We need a standard-size brushless high-voltage servo, steering arm included, to sell to firms that build 1/10 and 1/8 off-road model cars. They fit it into their own chassis and run it through mud, grit and puddles, so it has to be IP67. Plan on 3,000 a year.

At 8.4 V I want 3.9 N m for about a second, 1.0 N m for as long as it's asked, and 730 degrees a second unloaded, over 90 degrees each way. The arm takes an M3 link stud at 24 mm reach, where it carries 4 kg for good, and has a second place for it at 20 mm. Some customers use their own arms, so the output is the usual 25-tooth, 5.9 mm spline with an M3 centre screw. Supply (6.0 to 8.4 V) and the 500 to 2,500 microsecond pulses come through the usual three-way 2.54 mm receiver plug, which bears 3 A for good. If the pulses stop, it stops driving.

It sits between two posts 41 mm apart, notched for the lead, and bolts down on a 48 x 10 mm pattern with M3 or M4 screws or grommets. The output axis is 10 mm from the middle towards the lead, give or take half a millimetre. The bay is 22 mm wide, 60 mm long at the mounting seats and 30 mm deep below them. Nothing may stand more than 24 mm above the seats; the arm can sweep outside the bay. Keep it under 100 g with its arm. A worn gear has to be replaceable at the bench with hand tools. We do machining, sheet work, printing and assembly ourselves, and have regular suppliers for castings, mouldings, gears, springs, heat treatment, plating and electronics.

## Design

**What the arm puts into the servo**

At 3.9 N m the link pushes 3.9 / 0.024 = 162 N at the outer hole and 195 N at the inner one. The lasting load of 4 kg at 24 mm is 0.94 N m, inside the 1.0 N m rating. The short stall therefore sizes teeth, shafts and bearings, and the lasting load sizes the cooling.

**181:1 in a 22 mm bay**

I take a body of 40 x 20 mm, which leaves room between the posts and in the bay. A 16 x 17 mm motor fits its width. Behind the lead and bridge it gives 30.5 mN m at 8.5 A, and it runs at 22,300 rpm unloaded. A ratio of 181 gives 22,300 / 181 x 6 = 739 degrees a second, and 30.5 mN m x 181 x 0.7 = 3.9 N m, if the gears are 70 % efficient.

Three equal spur stages would each need about 5.7:1. With a 10-tooth, module 0.5 last pinion, the output wheel would be 29 mm across, wider than the bay. Four stages work: 9:47, 15:45, 10:35 and 10:33. The output wheel is then 17.1 mm over its teeth.

A motor under the output shaft would take the free shaft end that the angle sensor needs. I put it at the other end, shaft up, and fold the train back and forth above it. Gears A and C share an axis 10.75 mm from the output, which puts the output 10.25 mm from the middle.

**Gear B stands over the motor pinion**

Gear B's axis is only 0.6 mm from the motor's, so its shaft can't run down into the deck. A 6.4 mm tower on the deck bridges the motor pinion and carries gear B's lower bush in its roof. Wheel A reaches the pinion through a slot in the tower, and wheel B has a hollow hub that turns round it with 0.25 mm of room.

**Teeth sized for a stall**

The last mesh carries 3.9 / 0.00825 = 473 N along the pitch circle, or 503 N on the flank. Over 5.15 mm of width and a combined radius of 0.656 mm, the pressure is √(97.7 x 113,000 / (π x 0.656)) = 2,310 MPa. At 1.0 N m it halves. Case-hardened 16MnCr5 stands about 2,400 MPa statically and 1,500 MPa for good, so stalls use up life.

Hobbing suits 3,000 sets a year and these small modules. A hob can't run out between a pinion and the wheel beside it, so each compound gear is two pieces: the pinion's teeth are turned down to a soft stub and pressed into a broached hole in the hard wheel. Pinions B and C are one with their shafts, which run in bronze bushes. Gear A runs on C's long journal.

**The output shaft and its upper bearing**

The output gear, both journals and the spline are one piece, in two ball bearings 16.15 mm apart. Of the tooth force, 245 N reaches the upper bearing. A link near the arm's top adds 162 x 26.85 / 16.15 = 269 N at the outer hole, 514 N in all. The inner hole makes it about 570 N, and a ball joint standing above the arm adds 12 N for each millimetre.

The lower bearing is 6 x 13 x 3.5, with a static rating of 440 N. At the top that size would be loaded to 1.2 times its rating in every full stall, and to 1.3 times with the link on the inner hole. The upper one is therefore 6 x 15 x 5, in a make rated at 670 N. It needs a boss 3 mm high. At 16.6 mm across, the boss leaves 0.8 mm of wall round the bearing and stays clear of the top screws.

By load, a ball joint may stand 8 mm higher than the link reckoned here. With the arm turned over the case it's 4 mm, since the lower bearing then carries 387 N of its 440. But the 24 mm limit leaves only 1.5 mm over the arm, so the joint has to hang below it. Plain bushes would save room but add friction and play right at the arm.

**A case that aligns shafts and sheds heat**

The case is 6061-T6, split into a cap with the mounting lugs, a middle piece and a cover. Plastic would hold the motor's heat in. Steel would triple the case's mass, estimated at 38 g with its screws, and break the 100 g limit. Die casting would still leave every seat, thread and joint to machine, so at this volume I mill from bar and anodise.

The motor stands in a round cradle and is screwed to the deck. Grooves 0.4 mm deep round the outside add surface. The joint between cap and middle piece lines up all three gear shafts, so its spigot has only 0.025 mm of room a side.

The lugs are 2.5 mm thick. A 195 N link load, 21.5 mm above their seats, puts about 210 N on each mounting screw. At a lever of 4 mm to the end wall that is 210 x 4 / 10.3 = 82 MPa, well under the alloy's yield of about 270 MPa.

**Keeping water out**

Each case joint has a 0.6 mm O-ring in a 0.45 mm gap, a squeeze of 25 %. Each of the six case screws has its own small O-ring under the head. An NBR lip seal is shut in between the upper bearing and the boss, with a turned ring on the arm over it against grit. The strain relief is moulded onto the lead and fills its window.

**Angle, current and the lead**

A potentiometer's wiper would wear under constant steering corrections. I use a magnet in the output's lower end, 1.6 mm above a small sensor board. With a 0.8 mm chip, that leaves a gap of 0.8 mm.

The control board lies under the motor and takes its pins directly, so no motor cables are needed. It draws 2.2 A at rated torque and 8.5 A at stall; after a second it cuts a stall to the plug's 3 A. Without pulses it turns the bridge off. The lead's cores stand in an arch inside the case, and the sensor's wires lie in folds, so that the cover and the control board can be laid aside during assembly.

**An arm that grips without play**

The arm is milled from 7075-T6 and splined. A slit parts its hub into two jaws, which a screw from each side draws onto the spline. At the round hole that ends the slit, bending is nominally 162 x 15.4 x 3.5 / 73.7 = 118 MPa, which holds against some 500 MPa at yield.

**Assembly and gear changes**

Bushes and the lower bearing go into the middle piece first. Gear A slides under the tower's roof, and the motor comes up from below. Gear B, the output and gear C drop in from above, then the cap. The sensor board, standoffs and control board follow from below. The board is screwed down before the motor's pins are soldered, so the pins carry no load. The cover closes the case, the neutral position is stored, and the arm goes on.

For a worn gear, the arm and six screws come off and the cap lifts, since the output's journals slide in their bearings. The four long screws hold the cover too, so its seal has to be checked each time. The motor pinion is glued to its shaft and the motor is soldered to the board, so that pinion is changed with the motor.

**Check against the brief**

- 3.9 N m for a second: missed by 1 % on paper, where the motor gives 3.86 N m at an assumed 70 % efficiency. The upper bearing holds, with 514 N at the outer hole and about 570 N at the inner one against its 670 N. The teeth aren't shown to hold: 2,310 of about 2,400 MPa leaves room for only 8 % more load where it sits unevenly across their width. That share is to be worked out before release, and the last pair widened if it's more. Motor and teeth are to be tested, and so is the number of stalls they last. The motor must be ordered only once the gears' efficiency and drag are measured: at 70 % it needs 31 mN m behind lead, fuse and bridge, at no lower speed, for 31 x 181 x 0.7 = 3.93 N m. Above 75 % that would pass 4.2 N m, more than the teeth stand, so the controller holds the stall current to what gives 3.9 N m.
- 1.0 N m and 4 kg for good: strength is met, at 2,310 / √3.9 = 1,170 of 1,500 MPa on the teeth; temperature is to be worked out and tested, with 4.4 W from the winding alone.
- 730 degrees a second: to be tested. The motor's own speed gives 739, which leaves only 1 % for the drag of gears and seal. If they take more, the new motor has to run faster.
- 90 degrees each way: the mechanism allows it; the controller's limits are to be tested. There is no hard stop, so an arm forced further meets nothing.
- Spline, centre screw, link holes and mounting pattern: met, with 25 teeth at 5.9 mm, M3, 20 and 24 mm, and 4.5 mm holes at 48 x 10 mm.
- Supply, plug and pulses: the plug is met, with three ways at 2.54 mm. Running from 6.0 to 8.4 V, reading the pulses, the 3 A limit and the switch-off without pulses are to be tested with the firmware, and so is the plug for a second at the new motor's stall current, 8.5 x 31 / 30.5 = 8.6 A with 31 mN m. Protection from a short is missed, since a shorted bridge could burn the lead: the control board needs a fuse that passes a second's stall yet opens before the cores overheat, its rating to be worked out.
- Output axis: met, 10.25 mm in a range of 9.5 to 10.5.
- Room: met, with a 40 x 20 mm body (limit 41 x 22), 54 mm over the lugs (60), 26 mm below the seats (30) and 22.5 mm above (24), if the ball joint is under the arm. The strain relief stands out 5.5 mm into the post's notch.
- Mass: to be weighed. The pieces come to 94 g with the arm, and the lead's metre of cores adds about 4.5 g. That leaves only 1.5 g under the limit for solder, grease and the boards' parts. The fuse and any heavier motor come out of it too, so all this is to be added up before release, and the case milled lighter if it's too much.
- IP67: to be tested.
- Gear change with hand tools: met for gears A, B and C. A new output gear also needs its neutral position stored again. Missed for the motor pinion: its spare comes as one unit with motor, control board, lead and cover, soldered in a jig that holds motor and board as the case does, so that these pins carry no load either. Hand tools can fit it, but it costs far more than a gear. The buyer has still to be asked whether that will do; if not, the motor needs a plug and the pinion a fixing that comes off. The spare unit's new board needs the neutral position stored too, so the splined gauge and the code sender for that are sold with the spares.
- 3,000 a year: not shown. The machine hours for 12,000 milled pieces a year are to be set against our capacity, and costed.

Play at the arm, estimated at 0.55 degrees, also needs measuring.

**Motor and fuse hold up release**

The model that follows still has the 30.5 mN m motor and a board without a fuse, and these two hold up release, as do the open sums above and the buyer's answer on the motor pinion. The spare unit, the gauge and the code sender need only be ready when the first servos are sold.

design.py (build123d, millimetres) builds the pieces and their assembly, and ends with product, the parts list, where each made piece names the folder of its shop programs. Its other words: bodies: what moves as one, the first standing still; joins: how the copies of a body hold; joints: a tree, each at 0 in the pose drawn; couples: gears, screws, belts and cables; cables: drawn only; order: each copy with the way it comes from, and how far; show: about six seconds of the product at work; stands: false if it is held, hung or bolted down; mounted: what a wall, door or bench holds; yearly: how many are made in a year; spec: the ratings, loads, sizes and flows of such a product; drives: what moves each axis; tools: tool points with their payload; tolerances: datums, sizes and fits that matter, by piece. Part 1 of 2:

FILE: design.py
"""Standard-size brushless high-voltage servo with a double-clamp horn.

The pieces are drawn in the servo's frame: Z up the output shaft from the base, X along the case,
the cable end at -X."""
import math
from collections import namedtuple

from build123d import *


# ---- Case, outside
LENGTH, WIDTH, HEIGHT = 40, 20, 37.5
BEVEL = 1.6  # upright corners
TOP_CHAMFER = 1
BOSS_AF, BOSS_CORNER_R, BOSS_TOP, BOSS_CHAMFER = 16.6, 4, 40.5, 0.9  # an octagon with round corners
LUG_SPAN, LUG_Z, LUG_T = 54, 26, 2.5
LUG_TIP_WIDTH, LUG_CORNER_R, LUG_PRONG_R, LUG_ROOT_R = 19.4, 2.2, 0.4, 0.5
MOUNT_X, MOUNT_Y, MOUNT_D, MOUNT_SLOT = 48, 10, 4.5, 3.2  # standard servo mounting pattern
GROOVES, GROOVE_PITCH, GROOVE_W, GROOVE_DEPTH = 7, 2.5, 1.3, 0.4
UPPER_SEAM = 22
GROOVE_TOPS = [UPPER_SEAM - k * GROOVE_PITCH for k in range(GROOVES)]
LOWER_SEAM = GROOVE_TOPS[-1]
RELIEF_R, RELIEF_DEPTH = 2.1, 1.5  # corner reliefs of the base

# ---- Case joints: a spigot with an O-ring round it, inside the skirt of the piece above
SPIGOT_INSET, SPIGOT_H, SPIGOT_R = 0.95, 1.6, 1.6
SKIRT_INSET, SKIRT_LEAD_IN, GLAND_H = 0.5, 0.2, 0.85
PILOT_PLAY, PILOT_BAND = 0.025, 0.012  # a side: the room, and how far each face may lie off
CASE_CORD = 0.6
LEAD_IN, NOSE_CHAMFER, EDGE_BREAK = 0.3, 0.15, 0.1  # mouth of a seat, end of what enters it, other edges
DECK = UPPER_SEAM + SPIGOT_H
COVER_TOP = LOWER_SEAM + SPIGOT_H

# ---- Screws: thread, pitch, tap drill, clearance hole
Thread = namedtuple("Thread", "d pitch drill clear")
M1_6, M2, M3 = Thread(1.6, 0.35, 1.25, 1.8), Thread(2, 0.4, 1.6, 2.2), Thread(3, 0.5, 2.5, 3.2)
CASE_SCREWS = [(i * 17.4, j * 7.4) for i in (-1, 1) for j in (-1, 1)]
CASE_SEAT, CASE_BORE_D, CASE_SCREW_L, CASE_THREAD = 3, 4, 25, 5.1
CASE_RING_CORD, CASE_POCKET_D, CASE_POCKET_H = 0.4, 2.95, 0.32  # O-ring under the head
TOP_SCREWS = [(-3.7, j * 7.9) for j in (-1, 1)]
TOP_SEAT, TOP_BORE_D, TOP_NOTCH_W = 35.8, 3.6, 2.2
TOP_SCREW_L, TOP_THREAD = 16, 4.5
TOP_RING_CORD, TOP_POCKET_D, TOP_POCKET_H = 0.35, 2.4, 0.28  # O-ring under the head

# ---- Gear train, 181:1
# thinner: taken off each tooth for backlash; topped: modules taken off a pinion's tips, which leaves them a broad land
Gear = namedtuple("Gear", "module teeth shift thinner topped pressure", defaults=[0, 20])
MOTOR_PINION, WHEEL_A = Gear(0.3, 9, 0.45, 0.01, 0.15), Gear(0.3, 47, -0.45, 0.03)
PINION_A, WHEEL_B = Gear(0.3, 15, 0.65, 0.01, 0.15), Gear(0.3, 45, -0.65, 0.03)
PINION_B, WHEEL_C = Gear(0.4, 10, 0.4, 0.015, 0.1), Gear(0.4, 35, -0.4, 0.015)
PINION_C, OUTPUT_WHEEL = Gear(0.5, 10, 0.4, 0.01, 0.1), Gear(0.5, 33, -0.4, 0.01)
CENTRE_X = 0.5  # gears A and C
OUTPUT_X = CENTRE_X - OUTPUT_WHEEL.module * (OUTPUT_WHEEL.teeth + PINION_C.teeth) / 2
FAR_X = CENTRE_X + WHEEL_C.module * (WHEEL_C.teeth + PINION_B.teeth) / 2  # gear B
MOTOR_X = CENTRE_X + WHEEL_A.module * (WHEEL_A.teeth + MOTOR_PINION.teeth) / 2
PRESS, FINE_FIT, RUNNING_PLAY, GLUE_GAP = 0.02, 0.01, 0.03, 0.04
END_PLAY, CAP_PLAY, FACE_GAP = 0.05, 0.1, 0.4  # under each gear, between the cap and all that turns, between wheels that overlap
# pinions B and C are cut on their own shafts, which run in bronze inserts; gear A runs on C's long journal
Insert = namedtuple("Insert", "bore outer length flange seat")
DECK_INSERT, CAP_INSERT, FAR_INSERT = Insert(3, 4.5, 1.5, 0.3, 2.1), Insert(3, 4.5, 2.1, 0.2, 2.3), Insert(2, 3.5, 1.6, 0.2, 1.8)
INSERT_RIM, SEAT_ZONE = 0.6, 0.03  # the flange's overhang, and the zone that a seat's axis lies in
Shaft = namedtuple("Shaft", "d stub_end far_end collar")
SHAFT_B, SHAFT_C = Shaft(FAR_INSERT.bore - RUNNING_PLAY, 1.8, 1.9, 0), Shaft(DECK_INSERT.bore - RUNNING_PLAY, 2.4, 4.7, 0.25)
COLLAR_D, JOURNAL_R = 4, 0.2
BORE_A = DECK_INSERT.bore + FINE_FIT  # the press into the wheel takes the extra hundredth
RECESS_Z, CEILING = 22.4, 34.3  # floor under wheel A, and roof of the gear room
TOWER_D, TOWER_TOP, TOWER_SLOT_H = 6.4, 27.6, 2.5
WHEEL_A_W, WHEEL_B_W, WHEEL_C_W = 1, 1.4, 2.5
A_Z = RECESS_Z + DECK_INSERT.flange + END_PLAY
B_Z = A_Z + WHEEL_A_W + FACE_GAP
OUTPUT_Z = B_Z + WHEEL_B_W + FACE_GAP
GEAR_TOP = CEILING - CAP_INSERT.flange - CAP_PLAY
PINION_B_Z = TOWER_TOP + FAR_INSERT.flange + END_PLAY
PINION_A_L, PINION_B_L, PINION_C_L = OUTPUT_Z - SHAFT_C.collar - END_PLAY - A_Z, GEAR_TOP - PINION_B_Z, GEAR_TOP - OUTPUT_Z
HUB_B_D, HUB_B_H, HOLLOW_B_D, HOLLOW_B_H = 9, 6.5, 6.9, PINION_B_Z - B_Z
# each pinion's teeth are turned down to a stub, which is left soft and pressed into the hard wheel's broached hole
Stub = namedtuple("Stub", "d length pilot")
STUB_A, STUB_B, STUB_C = Stub(5, WHEEL_A_W, 4.2), Stub(4.6, HUB_B_H - HOLLOW_B_H, 3.4), Stub(5.8, WHEEL_C_W, 4.2)
MOTOR_PINION_Z, MOTOR_PINION_L, MOTOR_END_D, MOTOR_FLAT = 22.4, 2, 1.2, 0.1

# ---- Output
SPLINE, SPLINE_D, SPLINE_L = Gear(0.22, 25, 0.4, 0.02, pressure=30), 5.9, 3.4  # 25T servo spline
SPLINE_TOP = BOSS_TOP + 4
RUN_OUT_D, RUN_OUT_W, JOURNAL_CHAMFER = 5, 0.6, 0.2  # groove under the spline that the broach ends in
OUTPUT_W = GEAR_TOP - WHEEL_C_W - FACE_GAP - OUTPUT_Z
Bearing = namedtuple("Bearing", "bore outer width")
BEARING, UPPER_BEARING = Bearing(6, 13, 3.5), Bearing(6, 15, 5)  # size 686 in the deck, and 696 in the cap
LOWER_Z = RECESS_Z - BEARING.width
JOURNAL_D, JOURNAL_FOOT = BEARING.bore - FINE_FIT, 19.6  # both journals slide, so that cap and gear lift off
SHOULDER_D, SHOULDER_R, SHOULDERS = 6.6, 0.5, (RECESS_Z + END_PLAY, CEILING - CAP_PLAY)
RING_RELIEF_D, RING_RELIEF_H = 11.2, 0.3  # clears the lower bearing's inner ring and cage
OUTPUT_THREAD = 5
SEAL_WAY_D, SEAL_CHAMFER = 9.3, 0.35
SEAL_SEAT_D, SEAL_SEAT_H, SEAL_Z = 13.8, 0.8, CEILING + UPPER_BEARING.width  # shut in between bearing and boss
SEAL_H, SEAL_LIP, SEAL_RELIEF, SEAL_SQUEEZE = 1.2, (0.5, SEAL_SEAT_H), 0.15, 0.15
TRAVEL = 90  # each way from neutral; the controller sets it, and a horn that is forced further meets nothing

# ---- Rooms inside the case
ROOM_L, ROOM_W, SCREW_BOSS_R = 37, 16.6, 1.55
OUTPUT_ROOM_R, CENTRE_ROOM_R, FAR_ROOM_R, FAR_ROOM_X = 8.75, 7.45, 8.35, (3, 9.9)
DECK_UNDERSIDE = 20.8
BAY_END, BAY_R, SENSOR_LEDGE, MAGNET_BAY_L, MAGNET_BAY_W = -0.8, 2.6, 16.2, 10, 5.8
FLOOR, COVER_R, COVER_BOSS_R = 0.8, 1.6, 2.6
SHEET_T, SHEET_GAP, SHEET_CORNER = 0.2, 0.3, 5.6

# ---- Motor
MOTOR_D, MOTOR_L, MOTOR_SHAFT_D, NOSE_D, NOSE_H, NOSE_SEAT = 16, 17, 1.5, 6, 0.8, 1
CRADLE_D, PINION_ROOM_D, PINION_ROOM_TOP = 16.1, 4, RECESS_Z + TOWER_SLOT_H
MOTOR_SCREWS, MOTOR_SCREW_L, MOTOR_THREAD = [(0, j * 6) for j in (-1, 1)], 5, 3.1
MOTOR_HEAD_D, MOTOR_SINK_D = 2.24 * M2.d, 4.9
CAN_WALL, FRONT_FLANGE_T, REAR_FLANGE_T = 1.4, 3.4, 1.6
ROTOR_D, ROTOR_L, AIR_GAP = 8, 11, 0.3
PHASE_PINS, PHASE_PIN_D = [(-2, k * 4.4) for k in (-1, 0, 1)], 0.8
HALL_PINS, HALL_PIN_D = [(5.8, k * 1.4) for k in range(-2, 3)], 0.5
PIN_L = 1.8
WASHER_T, WASHER_PLAY = 0.35, 0.4  # insulates the motor's rear face from the board's pads

# ---- Boards and angle sensor
BOARD_T, BOARD_X, BOARD_W, BOARD_CORNER = 0.8, (-15, 17.2), 16, (2.4, 4.4)
# two standoffs hold the sensor board against its ledge, and carry the control board
STANDOFFS, STANDOFF_L, STANDOFF_AF, STANDOFF_STUD, STANDOFF_THREAD = [(-2.3, j * 4.8) for j in (-1, 1)], 12, 4, 3, 4
SENSOR_Z = SENSOR_LEDGE - BOARD_T
BOARD_Z = SENSOR_Z - STANDOFF_L - BOARD_T
BOARD_SCREW_L = 4
PIN_PLAY, LEAD_HOLE_D = 0.2, 1.1
LEAD_PADS = [(-5.4, -2 + k * 2.2) for k in (-1, 0, 1)]  # ground, supply, signal
SENSOR_L, SENSOR_W, SENSOR_CORNER = 10, 16.2, 1.5
SOCKET_AT, SOCKET_L, SOCKET_W, SOCKET_H, SOCKET_PITCH = (-7.8, 4.4), 2.8, 5.5, 1.75, 0.8  # JST SUR, four ways, entered from +X
SOCKET_DEPTH, SOCKET_WALL, SENSOR_PLUG_W, SENSOR_PLUG_OUT, SENSOR_PLUG_KEY = 1.9, 0.25, 4, 1.1, 0.4
MAGNET_D, MAGNET_H, MAGNET_Z = 4, 1.5, 17.8
ADAPTER_D, ADAPTER_L = 5, JOURNAL_FOOT - MAGNET_Z
STEM_D, STEM_L, STEM_HOLE_H = 2.5, 3.5, 4

# ---- Horn: X along the arm, Z from its underside
HORN_Z, HORN_H = 40.8, 7.7
ARM_W, ARM_T, HUB_D, HUB_END, TAIL_W, BLEND_R = 7, 2.7, 11.6, 7.2, 6.4, 1.6
HUB_NOSE = 6.2
LINK_HOLES, ARM_END = (20, 24), 27.8
PAD_W, PAD_H = 6.6, 2.5
HORN_EDGE = 0.3
HORN_SPIGOT_D, HORN_SPIGOT_H = 10, 2
SPLINE_PILOT, SPLINE_PLAY, SPLINE_DEPTH = 5.3, 0.04, SPLINE_TOP - HORN_Z
SPLINE_MOUTH_D, UNDERCUT_D, UNDERCUT_W = 6.2, 6.2, 0.8  # the mouth finds the shaft, and the broach ends in the undercut
HEAD_BORE_D, HEAD_BORE_H, HORN_SCREW_L = 6.2, 1.7, 6
SLIT_W, SLIT_END, SLIT_END_D = 0.8, 8.6, 2.5
CLAMP_X, CLAMP_Z, CLAMP_SEAT, CLAMP_BORE_D, CLAMP_SCREW_L = 4.3, 4.8, 3.2, 4.2, 8
RING_D, RING_H, RING_PLAY, RING_GROOVE, RING_EDGE = 14.4, 2.1, 0.1, 0.5, 0.3
RING_CORD, RING_GLAND_D, RING_GLAND_W = 0.6, 10.96, 0.8  # an O-ring in the ring's bore keeps it on the horn
OUTPUT_ANGLE = -2
HORN_ANGLE = OUTPUT_ANGLE + 13 * 360 / SPLINE.teeth

# ---- Lead, strain relief and plug
CORE_D, CORE_PITCH, WIRE_D, LEAD_Z = 1.4, 1.35, 0.4, 3.8  # the ribbon's cores are fused side by side
ARCH_R, ARCH_TOP = 3.1 * CORE_D, 14.3  # the lead's slack inside the case
WALL = (LENGTH - ROOM_L) / 2
WINDOW_W, WINDOW_H, WINDOW_SQUEEZE, BARB, BARB_L = 5.6, 3, 0.15, 0.5, 1.1
FLANGE_W, FLANGE_H, FLANGE_T, FLANGE_R = 7.6, 3.8, 1, 1
BOOT_ROOT, BOOT_TIP, BOOT_L, BOOT_R = (6, 3.3), (5.5, 3), 4.5, 0.5
PLUG_PITCH, PLUG_L, PLUG_W, PLUG_T = 2.54, 14, 8, 2.6  # receiver plug for 0.64 square pins
GRIP_L, GRIP_W, GRIP_T, GRIP_LAP, TONGUE_L = 7, 9, 3.4, 5, 4
CONTACT, CONTACT_L, PLUG_MOUTH, PLUG_FRONT = 1.6, 11, 1.1, 0.8

ON_BASE = (Align.CENTER, Align.CENTER, Align.MIN)
FROM_TOP = (Align.CENTER, Align.CENTER, Align.MAX)


def level(z):
    return Plane.XY.offset(z)


def shifted(points, x):
    return [(x + px, py) for px, py in points]


# ---------------------------------------------------------------- Sketches

def case_outline(inset=0.0, rounded=False):
    """The case in plan, set in all round; rounded ones run parallel to the spigot."""
    with BuildSketch() as plan:
        Rectangle(LENGTH - 2 * inset, WIDTH - 2 * inset)
        chamfer(plan.vertices(), BEVEL - inset * (2 - math.sqrt(2)))
        if rounded:
            fillet(plan.vertices(), SPIGOT_R + SPIGOT_INSET - inset)
    return plan.sketch


def lug_outline(holes=True):
    root = LENGTH / 2 - BEVEL
    with BuildSketch() as plan:
        half = [(-LUG_SPAN / 2, LUG_TIP_WIDTH / 2), (-root, WIDTH / 2), (root, WIDTH / 2), (LUG_SPAN / 2, LUG_TIP_WIDTH / 2)]
        Polygon(*[(x, -y) for x, y in half], *half[::-1], align=None)
        fillet(plan.vertices().filter_by(lambda v: abs(v.X) > LENGTH / 2), LUG_CORNER_R)
        if holes:
            with GridLocations(MOUNT_X, MOUNT_Y, 2, 2):
                Circle(MOUNT_D / 2, mode=Mode.SUBTRACT)
            with GridLocations(LUG_SPAN, MOUNT_Y, 2, 2):
                Rectangle(LUG_SPAN - MOUNT_X, MOUNT_SLOT, mode=Mode.SUBTRACT)
            mouths = plan.vertices().filter_by(lambda v: abs(v.X) > LUG_SPAN / 2 - 0.01 and abs(abs(v.Y) - MOUNT_Y / 2 - MOUNT_SLOT / 2) < 0.01)
            fillet(mouths, LUG_PRONG_R)
    return plan.sketch


def boss_outline():
    with BuildSketch() as plan:
        with Locations((OUTPUT_X, 0)):
            RegularPolygon(BOSS_AF / 2, 8, major_radius=False, rotation=22.5)
        fillet(plan.vertices(), BOSS_CORNER_R)
    return plan.sketch


def gear_room():
    with BuildSketch() as plan:
        with Locations((OUTPUT_X, 0)):
            Circle(OUTPUT_ROOM_R)
        with Locations((CENTRE_X, 0)):
            Circle(CENTRE_ROOM_R)
        with Locations((sum(FAR_ROOM_X) / 2, 0)):
            SlotCenterToCenter(FAR_ROOM_X[1] - FAR_ROOM_X[0], 2 * FAR_ROOM_R)
    return plan.sketch


def room(width, boss_r, corner_r, end=ROOM_L / 2):
    """A pocket from the cable end to X = end that leaves a boss at each case screw."""
    with BuildSketch() as plan:
        with Locations((-ROOM_L / 2, 0)):
            Rectangle(ROOM_L / 2 + end, width, align=(Align.MIN, Align.CENTER))
        with Locations(CASE_SCREWS):
            Circle(boss_r, mode=Mode.SUBTRACT)
        fillet(plan.vertices(), corner_r)
    return plan.sketch


def cover_room():
    return room(ROOM_W, COVER_BOSS_R, COVER_R)


def board_bay():
    return room(ROOM_W, SCREW_BOSS_R, BAY_R, BAY_END)


def magnet_bay():
    with BuildSketch() as plan:
        with Locations((OUTPUT_X, 0)):
            RectangleRounded(MAGNET_BAY_L, MAGNET_BAY_W, BAY_R)
    return plan.sketch


def corner_reliefs():
    with BuildSketch() as plan:
        for x, y in CASE_SCREWS:
            with Locations((x + math.copysign(RELIEF_R, x), y + math.copysign(RELIEF_R, y))):
                RectangleRounded(4 * RELIEF_R, 4 * RELIEF_R, RELIEF_R)
    return plan.sketch


def horn_outline(arm=True):
    """Hub and tail, with the whole arm or only its root."""
    radius = HUB_D / 2
    turn = math.atan2(TAIL_W / 2, -HUB_END) - math.acos(radius / math.hypot(HUB_END, TAIL_W / 2))
    x, y = radius * math.cos(turn), radius * math.sin(turn)  # where the tail's flank leaves the hub
    with BuildSketch() as plan:
        Circle(radius)
        Polygon((x, y), (-HUB_END, TAIL_W / 2), (-HUB_END, -TAIL_W / 2), (x, -y), align=None)
        if arm:
            with Locations((ARM_END / 2, 0)):
                SlotOverall(ARM_END, ARM_W)
        else:
            Rectangle(HUB_NOSE, ARM_W, align=(Align.MIN, Align.CENTER))
        fillet(plan.vertices().filter_by(lambda v: v.X > 0 and abs(math.hypot(v.X, v.Y) - radius) < 0.01), BLEND_R)
    return plan.sketch


def horn_pad():
    with BuildSketch() as plan:
        with Locations((sum(LINK_HOLES) / 2, 0)):
            SlotCenterToCenter(LINK_HOLES[1] - LINK_HOLES[0], PAD_W)
    return plan.sketch


def board_outline():
    with BuildSketch() as plan:
        with Locations((sum(BOARD_X) / 2, 0)):
            Rectangle(BOARD_X[1] - BOARD_X[0], BOARD_W)
        chamfer(plan.vertices().group_by(Axis.X)[-1], BOARD_CORNER[1])
        chamfer(plan.vertices().group_by(Axis.X)[0], BOARD_CORNER[0])
    return plan.sketch


def sensor_outline():
    with BuildSketch() as plan:
        Rectangle(SENSOR_L, SENSOR_W)
        chamfer(plan.vertices().group_by(Axis.X)[0], SENSOR_CORNER)
    return plan.sketch


def sheet_outline():
    with BuildSketch() as plan:
        Rectangle(ROOM_L - 2 * SHEET_GAP, ROOM_W - 2 * SHEET_GAP)
        chamfer(plan.vertices(), SHEET_CORNER)
    return plan.sketch


def washer_outline():
    with BuildSketch() as plan:
        Circle((MOTOR_D - WASHER_PLAY) / 2)
        for places, diameter in ((PHASE_PINS, PHASE_PIN_D), (HALL_PINS, HALL_PIN_D)):
            with Locations(places):
                Circle((diameter + WASHER_PLAY) / 2, mode=Mode.SUBTRACT)
    return plan.sketch


# ---------------------------------------------------------------- Teeth

def tip_d(gear):
    return gear.module * (gear.teeth + 2 + 2 * (gear.shift - gear.topped))


def root_d(gear):
    return gear.module * (gear.teeth - 2.5 + 2 * gear.shift)


def flank(gear, inner_d, outer_d, thinner):
    """(radius, half the tooth's angle) along an involute flank; it runs radially below the base circle."""
    involute = lambda a: math.tan(a) - a
    pressure, pitch_r = math.radians(gear.pressure), gear.module * gear.teeth / 2
    base_r = pitch_r * math.cos(pressure)
    thickness = gear.module * (math.pi / 2 + 2 * gear.shift * math.tan(pressure)) - thinner
    start = max(base_r, inner_d / 2)
    radii = [inner_d / 2] * (start > inner_d / 2) + [start + (outer_d / 2 - start) * (k / 4) ** 1.5 for k in range(5)]
    return [(r, thickness / 2 / pitch_r + involute(pressure) - involute(math.acos(min(base_r / r, 1)))) for r in radii]


def polar(radius, angle):
    return (radius * math.cos(angle), radius * math.sin(angle))


def toothed(gear, inner_d, outer_d, thinner):
    """A toothed outline between two diameters, with a tooth on +X."""
    side, step = flank(gear, inner_d, outer_d, thinner), 2 * math.pi / gear.teeth
    edges = []
    for k in range(gear.teeth):
        rising, falling = ([polar(r, k * step + hand * a) for r, a in side] for hand in (-1, 1))
        for points in (rising, falling):
            edges.append(Edge.make_spline([Vector(p) for p in points[-5:]]))
            if len(points) > 5:
                edges.append(Edge.make_line(points[0], points[1]))
        edges.append(Edge.make_three_point_arc(rising[-1], polar(outer_d / 2, k * step), falling[-1]))
        edges.append(Edge.make_three_point_arc(falling[0], polar(inner_d / 2, (k + 0.5) * step), polar(inner_d / 2, (k + 1) * step - side[0][1])))
    face = Face(Wire(edges))
    return face if face.normal_at().Z > 0 else -face


def tooth_gaps(gear, outer_d=None):
    """What the hob takes from a blank."""
    over = (outer_d or tip_d(gear)) + gear.module / 10
    return Face(Wire.make_circle(over / 2 + gear.module), [toothed(gear, root_d(gear), over, gear.thinner).outer_wire()])


def stub_hole(pinion, stub):
    """The broached hole that grips a pinion's stub."""
    return toothed(pinion, stub.pilot + PRESS, stub.d - PRESS, pinion.thinner + PRESS / 2)


def motor_pinion_hole():
    """It fits the stepped end of the motor's shaft, with its flat."""
    radius = (MOTOR_END_D + GLUE_GAP) / 2
    with BuildSketch() as plan:
        Circle(radius)
        with Locations((radius - MOTOR_FLAT, 0)):
            Rectangle(MOTOR_END_D, 2 * MOTOR_END_D, align=(Align.MIN, Align.CENTER), mode=Mode.SUBTRACT)
    return plan.sketch


def spline_hole():
    return toothed(SPLINE, SPLINE_PILOT + PRESS, SPLINE_D + SPLINE_PLAY, SPLINE.thinner - SPLINE_PLAY / 2)


def meshed(angle, gear, other, toward):
    """The angle at which the other gear, which lies in the direction toward, fits this one's teeth."""
    return toward + 180 + 180 / other.teeth - (angle - toward) * gear.teeth / other.teeth


# ---------------------------------------------------------------- Holes, as tools that run down from z = 0

def drill_depth(thread, depth):
    return depth + 2 * thread.pitch


def drilled(diameter, depth):
    """A blind hole with the point of a 140 degree drill."""
    with BuildPart() as tool:
        Cylinder(diameter / 2, depth, align=FROM_TOP)
        with Locations((0, 0, -depth)):
            Cone(0, diameter / 2, diameter / 2 * math.tan(math.radians(20)), align=FROM_TOP)
    return tool.part


def tapped(thread, depth):
    with BuildPart() as tool:
        Cylinder(thread.d / 2, depth, align=FROM_TOP)
        add(drilled(thread.drill, drill_depth(thread, depth)))
    return tool.part


def seat(diameter, depth, lead_in=LEAD_IN):
    """A flat-bottomed bore with a lead-in."""
    with BuildPart() as tool:
        Cylinder(diameter / 2, depth, align=FROM_TOP)
        Cone(diameter / 2, diameter / 2 + lead_in, lead_in, align=FROM_TOP)
    return tool.part


def from_below(z):
    return Plane((0, 0, z), x_dir=(1, 0, 0), z_dir=(0, 0, -1))


def skirt_rebate():
    """The lead-in, the O-ring's gland and the pilot over it, from the seam up."""
    with BuildPart() as tool:
        extrude(case_outline(SKIRT_INSET - SKIRT_LEAD_IN, True), SKIRT_LEAD_IN, taper=45)
        extrude(case_outline(SKIRT_INSET, True), GLAND_H)
        extrude(case_outline(SPIGOT_INSET - PILOT_PLAY, True), SPIGOT_H)
    return tool.part


def spigot():
    with BuildPart() as part:
        extrude(case_outline(SPIGOT_INSET, True), SPIGOT_H)
        chamfer(part.edges().group_by(Axis.Z)[-1], LEAD_IN)
    return part.part


def groove():
    """One groove round the case, from its top edge down."""
    with BuildPart() as tool:
        Box(LENGTH + 2, WIDTH + 2, GROOVE_W, align=FROM_TOP)
        extrude(case_outline(GROOVE_DEPTH), -GROOVE_W, mode=Mode.SUBTRACT)
    return tool.part


# ---------------------------------------------------------------- Case

def make_top_cap():
    lug_top = LUG_Z + LUG_T
    with BuildPart() as cap:
        # a fillet runs round the body on top of the lugs, which trim it
        with Locations((0, 0, LUG_Z)):
            Box(LUG_SPAN + 2, WIDTH + 4, LUG_T, align=ON_BASE)
        extrude(level(UPPER_SEAM) * case_outline(), HEIGHT - UPPER_SEAM)
        fillet(cap.edges().filter_by(lambda e: abs(e.center().Z - lug_top) < 0.01 and abs(e.center().X) < LENGTH / 2 + 0.1 and abs(e.center().Y) < WIDTH / 2 + 0.1), LUG_ROOT_R)
        extrude(lug_outline(), HEIGHT, mode=Mode.INTERSECT)
        chamfer(cap.edges().group_by(Axis.Z)[-1], TOP_CHAMFER)
        # output boss with the seal's opening
        extrude(level(HEIGHT) * boss_outline(), BOSS_TOP - HEIGHT)
        chamfer(cap.edges().group_by(Axis.Z)[-1], BOSS_CHAMFER)
        with Locations((OUTPUT_X, 0, BOSS_TOP)):
            add(seat(SEAL_WAY_D, BOSS_TOP - SEAL_Z, SEAL_CHAMFER), mode=Mode.SUBTRACT)
        # top screws: counterbores that open through the chamfer, O-ring pockets
        with BuildSketch(level(TOP_SEAT)):
            with Locations(TOP_SCREWS):
                Circle(TOP_BORE_D / 2)
            with Locations([(x, y + math.copysign(TOP_BORE_D / 2, y)) for x, y in TOP_SCREWS]):
                Rectangle(TOP_NOTCH_W, TOP_BORE_D)
        extrude(amount=HEIGHT - TOP_SEAT, mode=Mode.SUBTRACT)
        with Locations(level(TOP_SEAT)), Locations(TOP_SCREWS):
            CounterBoreHole(M1_6.clear / 2, TOP_POCKET_D / 2, TOP_POCKET_H, TOP_SEAT - UPPER_SEAM)
        # inside: rebate, gear room, seats and threads
        with Locations((0, 0, UPPER_SEAM)):
            add(skirt_rebate(), mode=Mode.SUBTRACT)
        extrude(level(DECK) * gear_room(), CEILING - DECK, mode=Mode.SUBTRACT)
        with Locations(from_below(CEILING)):
            with Locations((OUTPUT_X, 0)):
                add(seat(UPPER_BEARING.outer - FINE_FIT, UPPER_BEARING.width), mode=Mode.SUBTRACT)
                Cylinder(SEAL_SEAT_D / 2, UPPER_BEARING.width + SEAL_SEAT_H, align=FROM_TOP, mode=Mode.SUBTRACT)
            for x, insert in ((CENTRE_X, CAP_INSERT), (FAR_X, FAR_INSERT)):
                with Locations((x, 0)):
                    add(seat(insert.outer, insert.seat), mode=Mode.SUBTRACT)
        with Locations(from_below(DECK)), Locations(CASE_SCREWS):
            add(tapped(M2, CASE_THREAD), mode=Mode.SUBTRACT)
    return cap.part


def make_middle_case():
    with BuildPart() as case:
        extrude(level(LOWER_SEAM) * case_outline(), UPPER_SEAM - LOWER_SEAM)
        with Locations([(0, 0, z) for z in GROOVE_TOPS[:-1]]):
            add(groove(), mode=Mode.SUBTRACT)
        with Locations((0, 0, UPPER_SEAM)):
            add(spigot())
        # the tower bridges the motor pinion and carries gear B; wheel A lies in a recess that runs under its roof
        with Locations((FAR_X, 0, DECK)):
            Cylinder(TOWER_D / 2, TOWER_TOP - DECK, align=ON_BASE)
        with Locations((CENTRE_X, 0, RECESS_Z)):
            Cylinder(CENTRE_ROOM_R, TOWER_SLOT_H, align=ON_BASE, mode=Mode.SUBTRACT)
        for place, insert in (((CENTRE_X, 0, RECESS_Z), DECK_INSERT), ((FAR_X, 0, TOWER_TOP), FAR_INSERT)):
            with Locations(place):
                add(seat(insert.outer, insert.seat), mode=Mode.SUBTRACT)
        # seat of the lower bearing
        with Locations((OUTPUT_X, 0, RECESS_Z)):
            Cylinder((BEARING.outer - FINE_FIT) / 2 + LEAD_IN, DECK - RECESS_Z, align=ON_BASE, mode=Mode.SUBTRACT)
            add(seat(BEARING.outer - FINE_FIT, BEARING.width), mode=Mode.SUBTRACT)
            Cylinder(RING_RELIEF_D / 2, BEARING.width + RING_RELIEF_H, align=FROM_TOP, mode=Mode.SUBTRACT)
        # underside: rebate, board bay, motor cradle
        with Locations((0, 0, LOWER_SEAM)):
            add(skirt_rebate(), mode=Mode.SUBTRACT)
        extrude(level(COVER_TOP) * board_bay(), SENSOR_LEDGE - COVER_TOP, mode=Mode.SUBTRACT)
        extrude(level(SENSOR_LEDGE) * magnet_bay(), LOWER_Z - SENSOR_LEDGE, mode=Mode.SUBTRACT)
        with Locations(from_below(COVER_TOP)), Locations((MOTOR_X, 0)):
            add(seat(CRADLE_D, DECK_UNDERSIDE - COVER_TOP), mode=Mode.SUBTRACT)
        with Locations(from_below(DECK_UNDERSIDE)), Locations((MOTOR_X, 0)):
            add(seat(NOSE_D, NOSE_SEAT), mode=Mode.SUBTRACT)
            Cylinder(PINION_ROOM_D / 2, PINION_ROOM_TOP - DECK_UNDERSIDE, align=FROM_TOP, mode=Mode.SUBTRACT)
        # screw holes
        with Locations(level(LOWER_Z)), Locations(shifted(STANDOFFS, OUTPUT_X)):
            Hole(M2.d / 2, LOWER_Z - SENSOR_LEDGE)
        with Locations(level(DECK)):
            with Locations(CASE_SCREWS):
                Hole(M2.clear / 2, DECK - LOWER_SEAM)
            with Locations(TOP_SCREWS):
                add(tapped(M1_6, TOP_THREAD), mode=Mode.SUBTRACT)
            with Locations(shifted(MOTOR_SCREWS, MOTOR_X)):
                add(seat(M2.clear, DECK - DECK_UNDERSIDE, (MOTOR_SINK_D - M2.clear) / 2), mode=Mode.SUBTRACT)
    return case.part


def make_bottom_cover():
    with BuildPart() as cover:
        extrude(case_outline(), LOWER_SEAM)
        with Locations((0, 0, LOWER_SEAM)):
            add(groove(), mode=Mode.SUBTRACT)
            add(spigot())
        extrude(corner_reliefs(), RELIEF_DEPTH, mode=Mode.SUBTRACT)
        # room for the board, and the seats of the screws
        extrude(level(FLOOR) * cover_room(), COVER_TOP - FLOOR, mode=Mode.SUBTRACT)
        with Locations(from_below(CASE_SEAT)), Locations(CASE_SCREWS):
            Cylinder(CASE_BORE_D / 2, CASE_SEAT, align=ON_BASE, mode=Mode.SUBTRACT)
            Cylinder(CASE_POCKET_D / 2, CASE_POCKET_H, align=FROM_TOP, mode=Mode.SUBTRACT)
            Cylinder(M2.clear / 2, COVER_TOP, align=FROM_TOP, mode=Mode.SUBTRACT)
        # window for the strain relief
        with BuildSketch(Plane.YZ.offset(-LENGTH / 2)):
            with Locations((0, LEAD_Z)):
                SlotOverall(WINDOW_W, WINDOW_H)
        extrude(amount=WALL + SHEET_GAP, mode=Mode.SUBTRACT)
    return cover.part


def bush(insert):
    """A flanged bush for one end of a gear's shaft; its flange stands on z = 0"""
    with BuildPart() as part:
        Cylinder((insert.outer + PRESS) / 2, insert.length, align=FROM_TOP)
        chamfer(part.edges().group_by(Axis.Z)[0], NOSE_CHAMFER)
        Cylinder(insert.outer / 2 + INSERT_RIM, insert.flange, align=ON_BASE)
        with Locations((0, 0, insert.flange)):
            add(seat(insert.bore, insert.flange + insert.length), mode=Mode.SUBTRACT)  # pressing it in closes a third of the play
    return part.part


def make_deck_insert():
    return bush(DECK_INSERT)


def make_cap_insert():
    return bush(CAP_INSERT)


def make_shaft_insert():
    return bush(FAR_INSERT)


# ---------------------------------------------------------------- Gears

def pinion_blank(gear, length, stub):
    """Its stub stands on z = 0."""
    with BuildPart() as blank:
        Cylinder(stub.d / 2, length, align=ON_BASE)
        with Locations((0, 0, stub.length)):
            Cylinder(tip_d(gear) / 2, length - stub.length, align=ON_BASE)
        chamfer(blank.edges().group_by(Axis.Z)[0], LEAD_IN)
        chamfer(blank.edges().group_by(Axis.Z)[-1], NOSE_CHAMFER)
    return blank.part


def pinion_shaft(gear, length, stub, shaft):
    """A pinion in one with its two journals."""
    shoulder = length + shaft.collar
    with BuildPart() as part:
        add(pinion_blank(gear, length, stub))
        if shaft.collar:
            Cylinder(COLLAR_D / 2, shoulder, align=ON_BASE)
        with Locations((0, 0, -shaft.stub_end)):
            Cylinder(shaft.d / 2, shaft.stub_end + shoulder + shaft.far_end, align=ON_BASE)
        rings = part.edges().filter_by(GeomType.CIRCLE).filter_by(lambda e: abs(e.radius - shaft.d / 2) < 0.001).sort_by(Axis.Z)
        fillet(rings[1:3], JOURNAL_R)
        ends = part.edges().group_by(Axis.Z)
        chamfer(ends[0] + ends[-1], NOSE_CHAMFER)
        extrude(tooth_gaps(gear), length, dir=(0, 0, 1), mode=Mode.SUBTRACT)
    return part.part


def flat_wheel(gear, its_pinion, stub):
    """The stub enters from above."""
    with BuildPart() as wheel:
        Cylinder(tip_d(gear) / 2, stub.length, align=ON_BASE)
        with Locations((0, 0, stub.length)):
            add(seat(stub.pilot, stub.length), mode=Mode.SUBTRACT)
        extrude(tooth_gaps(gear), stub.length, dir=(0, 0, 1), mode=Mode.SUBTRACT)
        extrude(stub_hole(its_pinion, stub), stub.length, mode=Mode.SUBTRACT)
    return wheel.part


def make_pinion_a():
    with BuildPart() as part:
        add(pinion_blank(PINION_A, PINION_A_L, STUB_A))
        with Locations((0, 0, PINION_A_L)):
            add(seat(BORE_A, PINION_A_L), mode=Mode.SUBTRACT)
        extrude(tooth_gaps(PINION_A), PINION_A_L, dir=(0, 0, 1), mode=Mode.SUBTRACT)
    return part.part


def make_pinion_b():
    return pinion_shaft(PINION_B, PINION_B_L, STUB_B, SHAFT_B)


def make_pinion_c():
    return pinion_shaft(PINION_C, PINION_C_L, STUB_C, SHAFT_C)


def make_wheel_a():
    return flat_wheel(WHEEL_A, PINION_A, STUB_A)


def make_wheel_c():
    return flat_wheel(WHEEL_C, PINION_C, STUB_C)


def make_wheel_b():
    """Its hollow hub stands over the deck's tower and lifts the pinion to wheel C."""
    with BuildPart() as wheel:
        Cylinder(tip_d(WHEEL_B) / 2, WHEEL_B_W, align=ON_BASE)
        Cylinder(HUB_B_D / 2, HUB_B_H, align=ON_BASE)
        chamfer(wheel.edges().group_by(Axis.Z)[-1], LEAD_IN)
        with Locations(from_below(0)):
            add(seat(HOLLOW_B_D, HOLLOW_B_H), mode=Mode.SUBTRACT)
        with Locations((0, 0, HUB_B_H)):
            add(seat(STUB_B.pilot, STUB_B.length), mode=Mode.SUBTRACT)
        extrude(tooth_gaps(WHEEL_B), WHEEL_B_W, dir=(0, 0, 1), mode=Mode.SUBTRACT)
        extrude(stub_hole(PINION_B, STUB_B), HUB_B_H, mode=Mode.SUBTRACT)
    return wheel.part


def make_motor_pinion():
    """It slips over the flat to the shaft's shoulder, and is set with retaining compound."""
    with BuildPart() as part:
        Cylinder(tip_d(MOTOR_PINION) / 2, MOTOR_PINION_L, align=ON_BASE)
        chamfer(part.edges().filter_by(GeomType.CIRCLE), NOSE_CHAMFER)
        extrude(motor_pinion_hole(), MOTOR_PINION_L, mode=Mode.SUBTRACT)
        Cone(MOTOR_END_D / 2 + EDGE_BREAK, 0, MOTOR_END_D / 2 + EDGE_BREAK, align=ON_BASE, mode=Mode.SUBTRACT)
        extrude(tooth_gaps(MOTOR_PINION), MOTOR_PINION_L, dir=(0, 0, 1), mode=Mode.SUBTRACT)
    return part.part


def make_output_gear():
    """Wheel, shoulders, both journals and spline in one; z = 0 is the wheel's underside."""
    foot, lower, upper, top = (z - OUTPUT_Z for z in (JOURNAL_FOOT, *SHOULDERS, SPLINE_TOP))
    neck = top - SPLINE_L - RUN_OUT_W
    with BuildPart() as gear:
        Cylinder(tip_d(OUTPUT_WHEEL) / 2, OUTPUT_W, align=ON_BASE)
        with Locations((0, 0, lower)):
            Cylinder(SHOULDER_D / 2, upper - lower, align=ON_BASE)
        fillet(gear.edges().filter_by(GeomType.CIRCLE).group_by(SortBy.RADIUS)[0].sort_by(Axis.Z)[1:3], SHOULDER_R)
        with Locations((0, 0, foot)):
            Cylinder(JOURNAL_D / 2, neck - foot, align=ON_BASE)
        chamfer(gear.edges().group_by(Axis.Z)[0], LEAD_IN)
        chamfer(gear.edges().group_by(Axis.Z)[-1], JOURNAL_CHAMFER)
        Cylinder(RUN_OUT_D / 2, top, align=ON_BASE)
        with Locations((0, 0, top)):
            Cylinder(SPLINE_D / 2, SPLINE_L, align=FROM_TOP)
            chamfer(gear.edges().group_by(Axis.Z)[-1], LEAD_IN)
            add(tapped(M3, OUTPUT_THREAD), mode=Mode.SUBTRACT)
        with Locations(from_below(foot)):
            add(drilled(STEM_D, STEM_HOLE_H), mode=Mode.SUBTRACT)
            add(seat(STEM_D, STEM_L), mode=Mode.SUBTRACT)
        extrude(tooth_gaps(OUTPUT_WHEEL), OUTPUT_W, dir=(0, 0, 1), mode=Mode.SUBTRACT)
        extrude(level(top - SPLINE_L) * tooth_gaps(SPLINE, SPLINE_D), SPLINE_L, dir=(0, 0, 1), mode=Mode.SUBTRACT)
    return gear.part


def make_magnet_adapter():
    """Its knurled stem sits in the output's lower end, and its cup holds the magnet over the angle chip"""
    with BuildPart() as adapter:
        Cylinder(ADAPTER_D / 2, ADAPTER_L, align=ON_BASE)
        Cylinder((STEM_D + PRESS) / 2, ADAPTER_L + STEM_L, align=ON_BASE)
        chamfer(adapter.edges().group_by(Axis.Z)[-1], LEAD_IN)
        with Locations(from_below(0)):
            add(seat(MAGNET_D + GLUE_GAP, MAGNET_H), mode=Mode.SUBTRACT)
    return adapter.part


# ---------------------------------------------------------------- Horn

def make_horn():
    arm_z = HORN_H - ARM_T
    with BuildPart() as horn:
        extrude(level(arm_z) * horn_outline(), ARM_T)
        chamfer(horn.edges().group_by(Axis.Z)[-1], HORN_EDGE)
        extrude(level(HORN_SPIGOT_H) * horn_outline(arm=False), arm_z - HORN_SPIGOT_H)
        extrude(level(arm_z) * horn_pad(), -PAD_H)
        chamfer(horn.edges().filter_by(lambda e: abs(e.center().Z - arm_z + PAD_H) < 0.01 and e.center().X > HUB_D), HORN_EDGE)
        Cylinder(HORN_SPIGOT_D / 2, HORN_SPIGOT_H, align=ON_BASE)
        chamfer(horn.edges().group_by(Axis.Z)[0], HORN_EDGE)
        with Locations(level(HORN_H)):
            CounterBoreHole(M3.clear / 2, HEAD_BORE_D / 2, HEAD_BORE_H)
            with Locations([(x, 0) for x in LINK_HOLES]):
                add(seat(M3.d, HORN_H, 2 * EDGE_BREAK), mode=Mode.SUBTRACT)
            with Locations((SLIT_END, 0)):
                Hole(SLIT_END_D / 2)
        with Locations(from_below(0)):
            add(seat(SPLINE_PILOT, SPLINE_DEPTH, (SPLINE_MOUTH_D - SPLINE_PILOT) / 2), mode=Mode.SUBTRACT)
        with Locations((0, 0, SPLINE_DEPTH)):
            Cylinder(UNDERCUT_D / 2, UNDERCUT_W, align=FROM_TOP, mode=Mode.SUBTRACT)
        extrude(spline_hole(), SPLINE_DEPTH, mode=Mode.SUBTRACT)
        # the slit parts the hub into two jaws, which a screw from each side draws together
        with Locations((SLIT_END, 0, 0)):
            Box(SLIT_END + HUB_D, SLIT_W, HORN_H, align=(Align.MAX, Align.CENTER, Align.MIN), mode=Mode.SUBTRACT)
        with Locations(clamp_seats()):
            Cylinder(CLAMP_BORE_D / 2, HUB_D / 2, align=ON_BASE, mode=Mode.SUBTRACT)
            Cylinder(M2.clear / 2, CLAMP_SEAT, align=FROM_TOP, mode=Mode.SUBTRACT)
            Cylinder(M2.d / 2, HUB_D, align=FROM_TOP, mode=Mode.SUBTRACT)
    return horn.part


def clamp_seats():
    return [Pos(side * CLAMP_X, -side * CLAMP_SEAT, CLAMP_Z) * Rot(X=side * 90) for side in (1, -1)]


def make_horn_ring():
    """The bright collar that keeps grit from the output seal."""
    with BuildPart() as ring:
        Cylinder(RING_D / 2, RING_H, align=ON_BASE)
        chamfer(ring.edges().filter_by(GeomType.CIRCLE), RING_EDGE)
        with Locations(level(RING_H)):
            add(seat(HORN_SPIGOT_D + RING_PLAY, RING_H), mode=Mode.SUBTRACT)
        with Locations(level(RING_H / 2)):
            Cylinder(RING_GLAND_D / 2, RING_GLAND_W, mode=Mode.SUBTRACT)
        with BuildSketch(Plane.XZ):
            with Locations((RING_D / 2, RING_H / 2)):
                Rectangle(RING_GROOVE, RING_GROOVE)
        revolve(axis=Axis.Z, mode=Mode.SUBTRACT)
    return ring.part


# ---------------------------------------------------------------- Rubber and sheet

def make_output_seal():
    """Its flange is squeezed in the boss and its lip on the journal; its underside clears the bearing's inner ring."""
    lip, rim, flange = BEARING.bore / 2 - SEAL_SQUEEZE, SEAL_WAY_D / 2, SEAL_SEAT_D / 2 + SEAL_SQUEEZE
    heel = lip + 2 * SEAL_SQUEEZE
    with BuildPart() as seal:
        with BuildSketch(Plane.XZ):
            Polygon((rim - 2 * SEAL_RELIEF, 0), (flange, 0), (flange, SEAL_SEAT_H), (rim, SEAL_SEAT_H), (rim, SEAL_H), (heel, SEAL_H),
                    (lip, SEAL_LIP[1]), (lip, SEAL_LIP[0]), (heel, SEAL_RELIEF), (rim - 3 * SEAL_RELIEF, SEAL_RELIEF), align=None)
        revolve(axis=Axis.Z)
    return seal.part


def ribbon():
    """The section of the lead."""
    with BuildSketch() as plan:
        with GridLocations(CORE_PITCH, 0, 3, 1):
            Circle(CORE_D / 2)
    return plan.sketch


def make_strain_relief():
    """Moulded onto the lead, which it anchors and seals. z = 0 is the outside of the case's wall; the lead leaves along +z."""
    with BuildPart() as relief:
        with BuildSketch():
            RectangleRounded(FLANGE_W, FLANGE_H, FLANGE_R)
        extrude(amount=FLANGE_T)
        for z, size in ((FLANGE_T, BOOT_ROOT), (FLANGE_T + BOOT_L, BOOT_TIP)):
            with BuildSketch(level(z)):
                RectangleRounded(*size, BOOT_R)
        loft()
        # neck, and a barb behind the wall
        with BuildSketch():
            SlotOverall(WINDOW_W + 2 * WINDOW_SQUEEZE, WINDOW_H + 2 * WINDOW_SQUEEZE)
        extrude(amount=-WALL)
        for z, over in ((-WALL, BARB), (-WALL - BARB_L, 0)):
            with BuildSketch(level(z)):
                SlotOverall(WINDOW_W + 2 * over, WINDOW_H + 2 * over)
        loft()
        extrude(ribbon(), FLANGE_T + BOOT_L, both=True, mode=Mode.SUBTRACT)
    return relief.part


def make_insulating_sheet():
    with BuildPart() as sheet:
        extrude(sheet_outline(), SHEET_T)
    return sheet.part


def make_motor_washer():
    """Self-adhesive film on the motor's rear face"""
    with BuildPart() as washer:
        extrude(washer_outline(), WASHER_T)
    return washer.part


# ---------------------------------------------------------------- Boards

def make_control_board():
    with BuildPart() as board:
        extrude(board_outline(), BOARD_T)
        for places, diameter in ((shifted(PHASE_PINS, MOTOR_X), PHASE_PIN_D + PIN_PLAY), (shifted(HALL_PINS, MOTOR_X), HALL_PIN_D + PIN_PLAY),
                                 (shifted(STANDOFFS, OUTPUT_X), M2.clear), (LEAD_PADS, LEAD_HOLE_D)):
            with Locations(places):
                Hole(diameter / 2)
    return board.part


def make_sensor_board():
    with BuildPart() as board:
        extrude(sensor_outline(), BOARD_T)
        with Locations(STANDOFFS):
            Hole(M2.clear / 2)
    return board.part


# ---------------------------------------------------------------- Bought parts

def make_motor_stator():
    """Can, flanges and pins; z = 0 is the front face"""
    with BuildPart() as stator:
        Cylinder(MOTOR_D / 2, MOTOR_L, align=FROM_TOP)
        Cylinder((NOSE_D - PRESS) / 2, NOSE_H, align=ON_BASE)
        chamfer(stator.edges().filter_by(GeomType.CIRCLE).group_by(Axis.Z)[-1], NOSE_CHAMFER)
        chamfer(stator.edges().filter_by(GeomType.CIRCLE).filter_by(lambda e: e.radius > NOSE_D), LEAD_IN)
        with Locations((0, 0, -FRONT_FLANGE_T)):
            Cylinder(MOTOR_D / 2 - CAN_WALL, MOTOR_L - FRONT_FLANGE_T - REAR_FLANGE_T, align=FROM_TOP, mode=Mode.SUBTRACT)
        Hole((MOTOR_SHAFT_D + 2 * PRESS) / 2)
        with Locations(MOTOR_SCREWS):
            Hole(M2.d / 2, MOTOR_THREAD)
        for places, diameter in ((PHASE_PINS, PHASE_PIN_D), (HALL_PINS, HALL_PIN_D)):
            with Locations(level(-MOTOR_L)), Locations(places):
                Cylinder(diameter / 2, PIN_L, align=FROM_TOP)
    return stator.part


def make_motor_winding():
    with BuildPart() as winding:
        with Locations((0, 0, -FRONT_FLANGE_T)):
            Cylinder(MOTOR_D / 2 - CAN_WALL, MOTOR_L - FRONT_FLANGE_T - REAR_FLANGE_T, align=FROM_TOP)
        Hole(ROTOR_D / 2 + AIR_GAP)
    return winding.part


def make_motor_rotor():
    shoulder = MOTOR_PINION_Z - DECK_UNDERSIDE
    with BuildPart() as rotor:
        with Locations((0, 0, shoulder)):
            Cylinder(MOTOR_SHAFT_D / 2, shoulder + MOTOR_L - EDGE_BREAK, align=FROM_TOP)
            Cylinder(MOTOR_END_D / 2, MOTOR_PINION_L, align=ON_BASE)
        chamfer(rotor.edges().group_by(Axis.Z)[-1], NOSE_CHAMFER)
        with Locations((MOTOR_END_D - MOTOR_FLAT, 0, shoulder)):
            Box(MOTOR_END_D, MOTOR_END_D, MOTOR_PINION_L, align=ON_BASE, mode=Mode.SUBTRACT)
        with Locations((0, 0, (REAR_FLANGE_T - FRONT_FLANGE_T - MOTOR_L) / 2)):
            Cylinder(ROTOR_D / 2, ROTOR_L)
    return rotor.part


INNER_RING_D = 7.7


def make_inner_ring(bearing):
    with BuildPart() as ring:
        Cylinder(INNER_RING_D / 2, bearing.width, align=ON_BASE)
        Hole(bearing.bore / 2)
        chamfer(ring.edges().filter_by(GeomType.CIRCLE).group_by(SortBy.RADIUS)[0], EDGE_BREAK)
    return ring.part


def make_outer_ring(bearing):
    """With its balls and cage, which lie below the faces."""
    with BuildPart() as ring:
        Cylinder(bearing.outer / 2, bearing.width, align=ON_BASE)
        chamfer(ring.edges().filter_by(GeomType.CIRCLE), NOSE_CHAMFER)
        Hole(INNER_RING_D / 2 + PRESS)
        with Locations((0, 0, 0), (0, 0, bearing.width)):
            Cylinder((RING_RELIEF_D + bearing.outer - BEARING.outer) / 2, RING_RELIEF_H, mode=Mode.SUBTRACT)
    return ring.part


def make_magnet():
    with BuildPart() as magnet:
        Cylinder(MAGNET_D / 2, MAGNET_H, align=ON_BASE)
        chamfer(magnet.edges().filter_by(GeomType.CIRCLE), NOSE_CHAMFER)
    return magnet.part


def make_o_ring(bore, cord):
    with BuildPart() as ring:
        Torus((bore + cord) / 2, cord / 2)
    return ring.part

def make_case_o_ring():
    """As it lies stretched round a spigot"""
    path = case_outline((SKIRT_INSET + SPIGOT_INSET) / 2, True).wire()
    with BuildPart() as ring:
        with BuildSketch(Plane(path @ 0, z_dir=path % 0)):
            Circle(CASE_CORD / 2)
        sweep(path=path)
    return ring.part


def shank(thread, length):
    with BuildPart() as part:
        Cylinder(thread.d / 2, length, align=FROM_TOP)
        chamfer(part.edges().group_by(Axis.Z)[0], 0.6 * thread.pitch)
    return part.part


def hex_socket(across, depth):
    with BuildPart() as tool:
        with BuildSketch():
            RegularPolygon(across / 2, 6, major_radius=False)
        extrude(amount=-depth)
    return tool.part


def make_socket_screw(thread, length, head_d):
    """ISO 4762, M1.6 or M2."""
    with BuildPart() as screw:
        Cylinder(head_d / 2, thread.d, align=ON_BASE)
        chamfer(screw.edges().group_by(Axis.Z)[-1], thread.d / 12)
        add(shank(thread, length))
        with Locations((0, 0, thread.d)):
            add(hex_socket(1.5, 0.55 * thread.d), mode=Mode.SUBTRACT)
    return screw.part


def make_button_screw(thread, length, height, key):
    """ISO 7380."""
    radius, rim, crown = 0.95 * thread.d, 0.15 * height, 0.65 * key
    with BuildPart() as screw:
        with BuildSketch(Plane.XZ):
            with BuildLine():
                Polyline((crown, height), (0, height), (0, 0), (radius, 0), (radius, rim))
                RadiusArc((radius, rim), (crown, height), -radius)
            make_face()
        revolve(axis=Axis.Z)
        add(shank(thread, length))
        with Locations((0, 0, height)):
            add(hex_socket(key, 0.55 * key), mode=Mode.SUBTRACT)
    return screw.part


def make_standoff():
    """Its stud points to -z"""
    with BuildPart() as standoff:
        Cylinder(0.59 * STANDOFF_AF, STANDOFF_L, align=ON_BASE)
        chamfer(standoff.edges().filter_by(GeomType.CIRCLE), LEAD_IN)
        with BuildSketch():
            RegularPolygon(STANDOFF_AF / 2, 6, major_radius=False)
        extrude(amount=STANDOFF_L, mode=Mode.INTERSECT)
        with Locations((0, 0, STANDOFF_L)):
            Hole(M2.d / 2, STANDOFF_THREAD)
        add(shank(M2, STANDOFF_STUD))
    return standoff.part


def make_motor_screw():
    """ISO 10642 M2"""
    with BuildPart() as screw:
        Cone(M2.d / 2, MOTOR_HEAD_D / 2, (MOTOR_HEAD_D - M2.d) / 2, align=FROM_TOP)
        add(shank(M2, MOTOR_SCREW_L))
        add(hex_socket(1.3, 0.85), mode=Mode.SUBTRACT)
    return screw.part


PLUG_NOSE = -(PLUG_L + GRIP_L - GRIP_LAP)
PLUG_WAYS = [k * PLUG_PITCH for k in (-1, 0, 1)]
FROM_NOSE = (Align.MIN, Align.CENTER, Align.CENTER)


def sensor_plug_nose(tight=0.0):
    """The keyed section of the sensor's plug, on the socket's mouth."""
    with BuildSketch(Plane.YZ.offset(SOCKET_L / 2)) as plan:
        with Locations((0, SOCKET_H / 2)):
            Rectangle(SENSOR_PLUG_W + tight, SOCKET_H - 2 * SOCKET_WALL + tight)
        chamfer(plan.vertices().group_by(Axis.Y)[-1], SENSOR_PLUG_KEY)
    return plan.sketch


def make_sensor_socket():
    """It stands on z = 0"""
    with BuildPart() as socket:
        Box(SOCKET_L, SOCKET_W, SOCKET_H, align=ON_BASE)
        extrude(sensor_plug_nose(), -SOCKET_DEPTH, mode=Mode.SUBTRACT)
    return socket.part


def make_sensor_plug():
    """As it sits in its socket"""
    with BuildPart() as plug:
        extrude(sensor_plug_nose(PRESS), -SOCKET_DEPTH)
        with Locations((SOCKET_L / 2, 0, SOCKET_H / 2)):
            Box(SENSOR_PLUG_OUT, SOCKET_W - 2 * SOCKET_WALL, SOCKET_H - SOCKET_WALL, align=FROM_NOSE)
    return plug.part


def make_plug_housing():
    """The lead enters along -x at the origin."""
    with BuildPart() as housing:
        with Locations((PLUG_NOSE, 0, 0)):
            Box(PLUG_L, PLUG_W, PLUG_T, align=FROM_NOSE)
        chamfer(housing.edges().filter_by(Axis.X).group_by(Axis.Z)[-1], 0.5)  # the key
        with Locations([(PLUG_NOSE, y, 0) for y in PLUG_WAYS]):
            Box(PLUG_L, PLUG_MOUTH, PLUG_MOUTH, align=FROM_NOSE, mode=Mode.SUBTRACT)
            with Locations((PLUG_FRONT, 0, 0)):
                Box(PLUG_L, CONTACT, CONTACT, align=FROM_NOSE, mode=Mode.SUBTRACT)
    return housing.part


def make_plug_contact():
    with BuildPart() as contact:
        Box(CONTACT_L, CONTACT, CONTACT, align=FROM_NOSE)
        Box(CONTACT_L / 2, 0.64, 0.64, align=FROM_NOSE, mode=Mode.SUBTRACT)
        with Locations((CONTACT_L - 3, 0, 0)):
            Box(3, CORE_D, CORE_D, align=FROM_NOSE, mode=Mode.SUBTRACT)
    return contact.part


def make_plug_grip():
    """The sleeve over the plug's rear, with the tongue that latches it in the receiver."""
    tongue_t = (GRIP_T - PLUG_T) / 2
    with BuildPart() as grip:
        with Locations((-GRIP_L, 0, 0)):
            Box(GRIP_L, GRIP_W, GRIP_T, align=FROM_NOSE)
            fillet(grip.edges().filter_by(Axis.X), 0.4)
            Box(GRIP_LAP, PLUG_W, PLUG_T, align=FROM_NOSE, mode=Mode.SUBTRACT)
            Box(GRIP_L, 2 * PLUG_PITCH + CONTACT, CONTACT, align=FROM_NOSE, mode=Mode.SUBTRACT)
        with Locations(Pos(-GRIP_L + 1, 0, (GRIP_T - tongue_t) / 2) * Rot(Y=8) * Rot(Z=180)):
            Box(TONGUE_L + 1, PLUG_W / 2, tongue_t * 0.9, align=FROM_NOSE)
    return grip.part


# ---------------------------------------------------------------- Places

POSE = Location(Plane((0, 0, LUG_SPAN / 2), x_dir=(0, 0, -1), z_dir=(-1, 0, 0)))
PLUG = Pos(-87.4, 38.2, 3.6) * Rot(Z=20) * Rot(Y=21) * Rot(X=145)
FLIP = Rot(X=180)
C_ANGLE = meshed(OUTPUT_ANGLE, OUTPUT_WHEEL, PINION_C, 0)
B_ANGLE = meshed(C_ANGLE, WHEEL_C, PINION_B, 0)
A_ANGLE = meshed(B_ANGLE, WHEEL_B, PINION_A, 180)
ROTOR_ANGLE = meshed(A_ANGLE, WHEEL_A, MOTOR_PINION, 0)


def put(x, y, z, angle=0):
    return POSE * Pos(x, y, z) * Rot(Z=angle)


def point(x, y, z, place=POSE):
    return [round(v, 3) for v in (place * Pos(x, y, z)).position]


def way(x, y, z, place=POSE):
    return [round(a - b, 4) for a, b in zip((place * Pos(x, y, z)).position, place.position)]


HORN = put(OUTPUT_X, 0, HORN_Z, HORN_ANGLE)
UP, DOWN = way(0, 0, 1), way(0, 0, -1)
SOCKETS = [put(*SOCKET_AT, BOARD_Z + BOARD_T), put(*SOCKET_AT, SENSOR_Z) * FLIP]

LEAD_LAY = [
    ((-1.5, 0, 56.5), (0, 1, 0)), ((4, -0.5, 57), (0, 1, 0)), ((9.5, -2, 53), (0, 1, 0)), ((18, -5, 38), (0, 1, 0)),
    ((24.5, -7, 27.5), (0, 1, 0)), ((30, -11, 12), (1, 2, 0)), ((35, -13.5, 5.5), (1, 1, 0)), ((38, -18, 2.3), (1, 0, -1)),
    ((38, -25.5, 2.1), (0, 0, -1)), ((33.5, -35.5, 2.1), (0, 0, -1)), ((29, -42, 2.1), (0, 0, -1)), ((21.5, -45, 2.1), (0, 0, -1)),
    ((12, -44.5, 2.1), (0, 0, -1)), ((-10.5, -42, 2.1), (0, 0, -1)), ((-18.5, -40, 2.1), (0, 0, -1)), ((-21.5, -34.5, 2.1), (0, 0, -1)),
    ((-18.5, -16.5, 2.1), (0, 0, -1)), ((-17, -4, 2.1), (0, 0, -1)), ((-20.5, 9, 2.1), (0, 0, -1)), ((-29, 18.5, 2.1), (-1, -1, -3)),
    ((-41.5, 32.5, 2.1), (-1, -1, -3)), ((-48, 38.5, 2.1), (0, -1, -2)), ((-61, 41.5, 2.1), (0, 0, -1)), ((-69, 42, 2.2), (0, 1, -3)),
    ((-75, 39.5, 2.3), (0, 1, -1)), ((-81, 39, 2.3), (-1, 2, -1)),
]
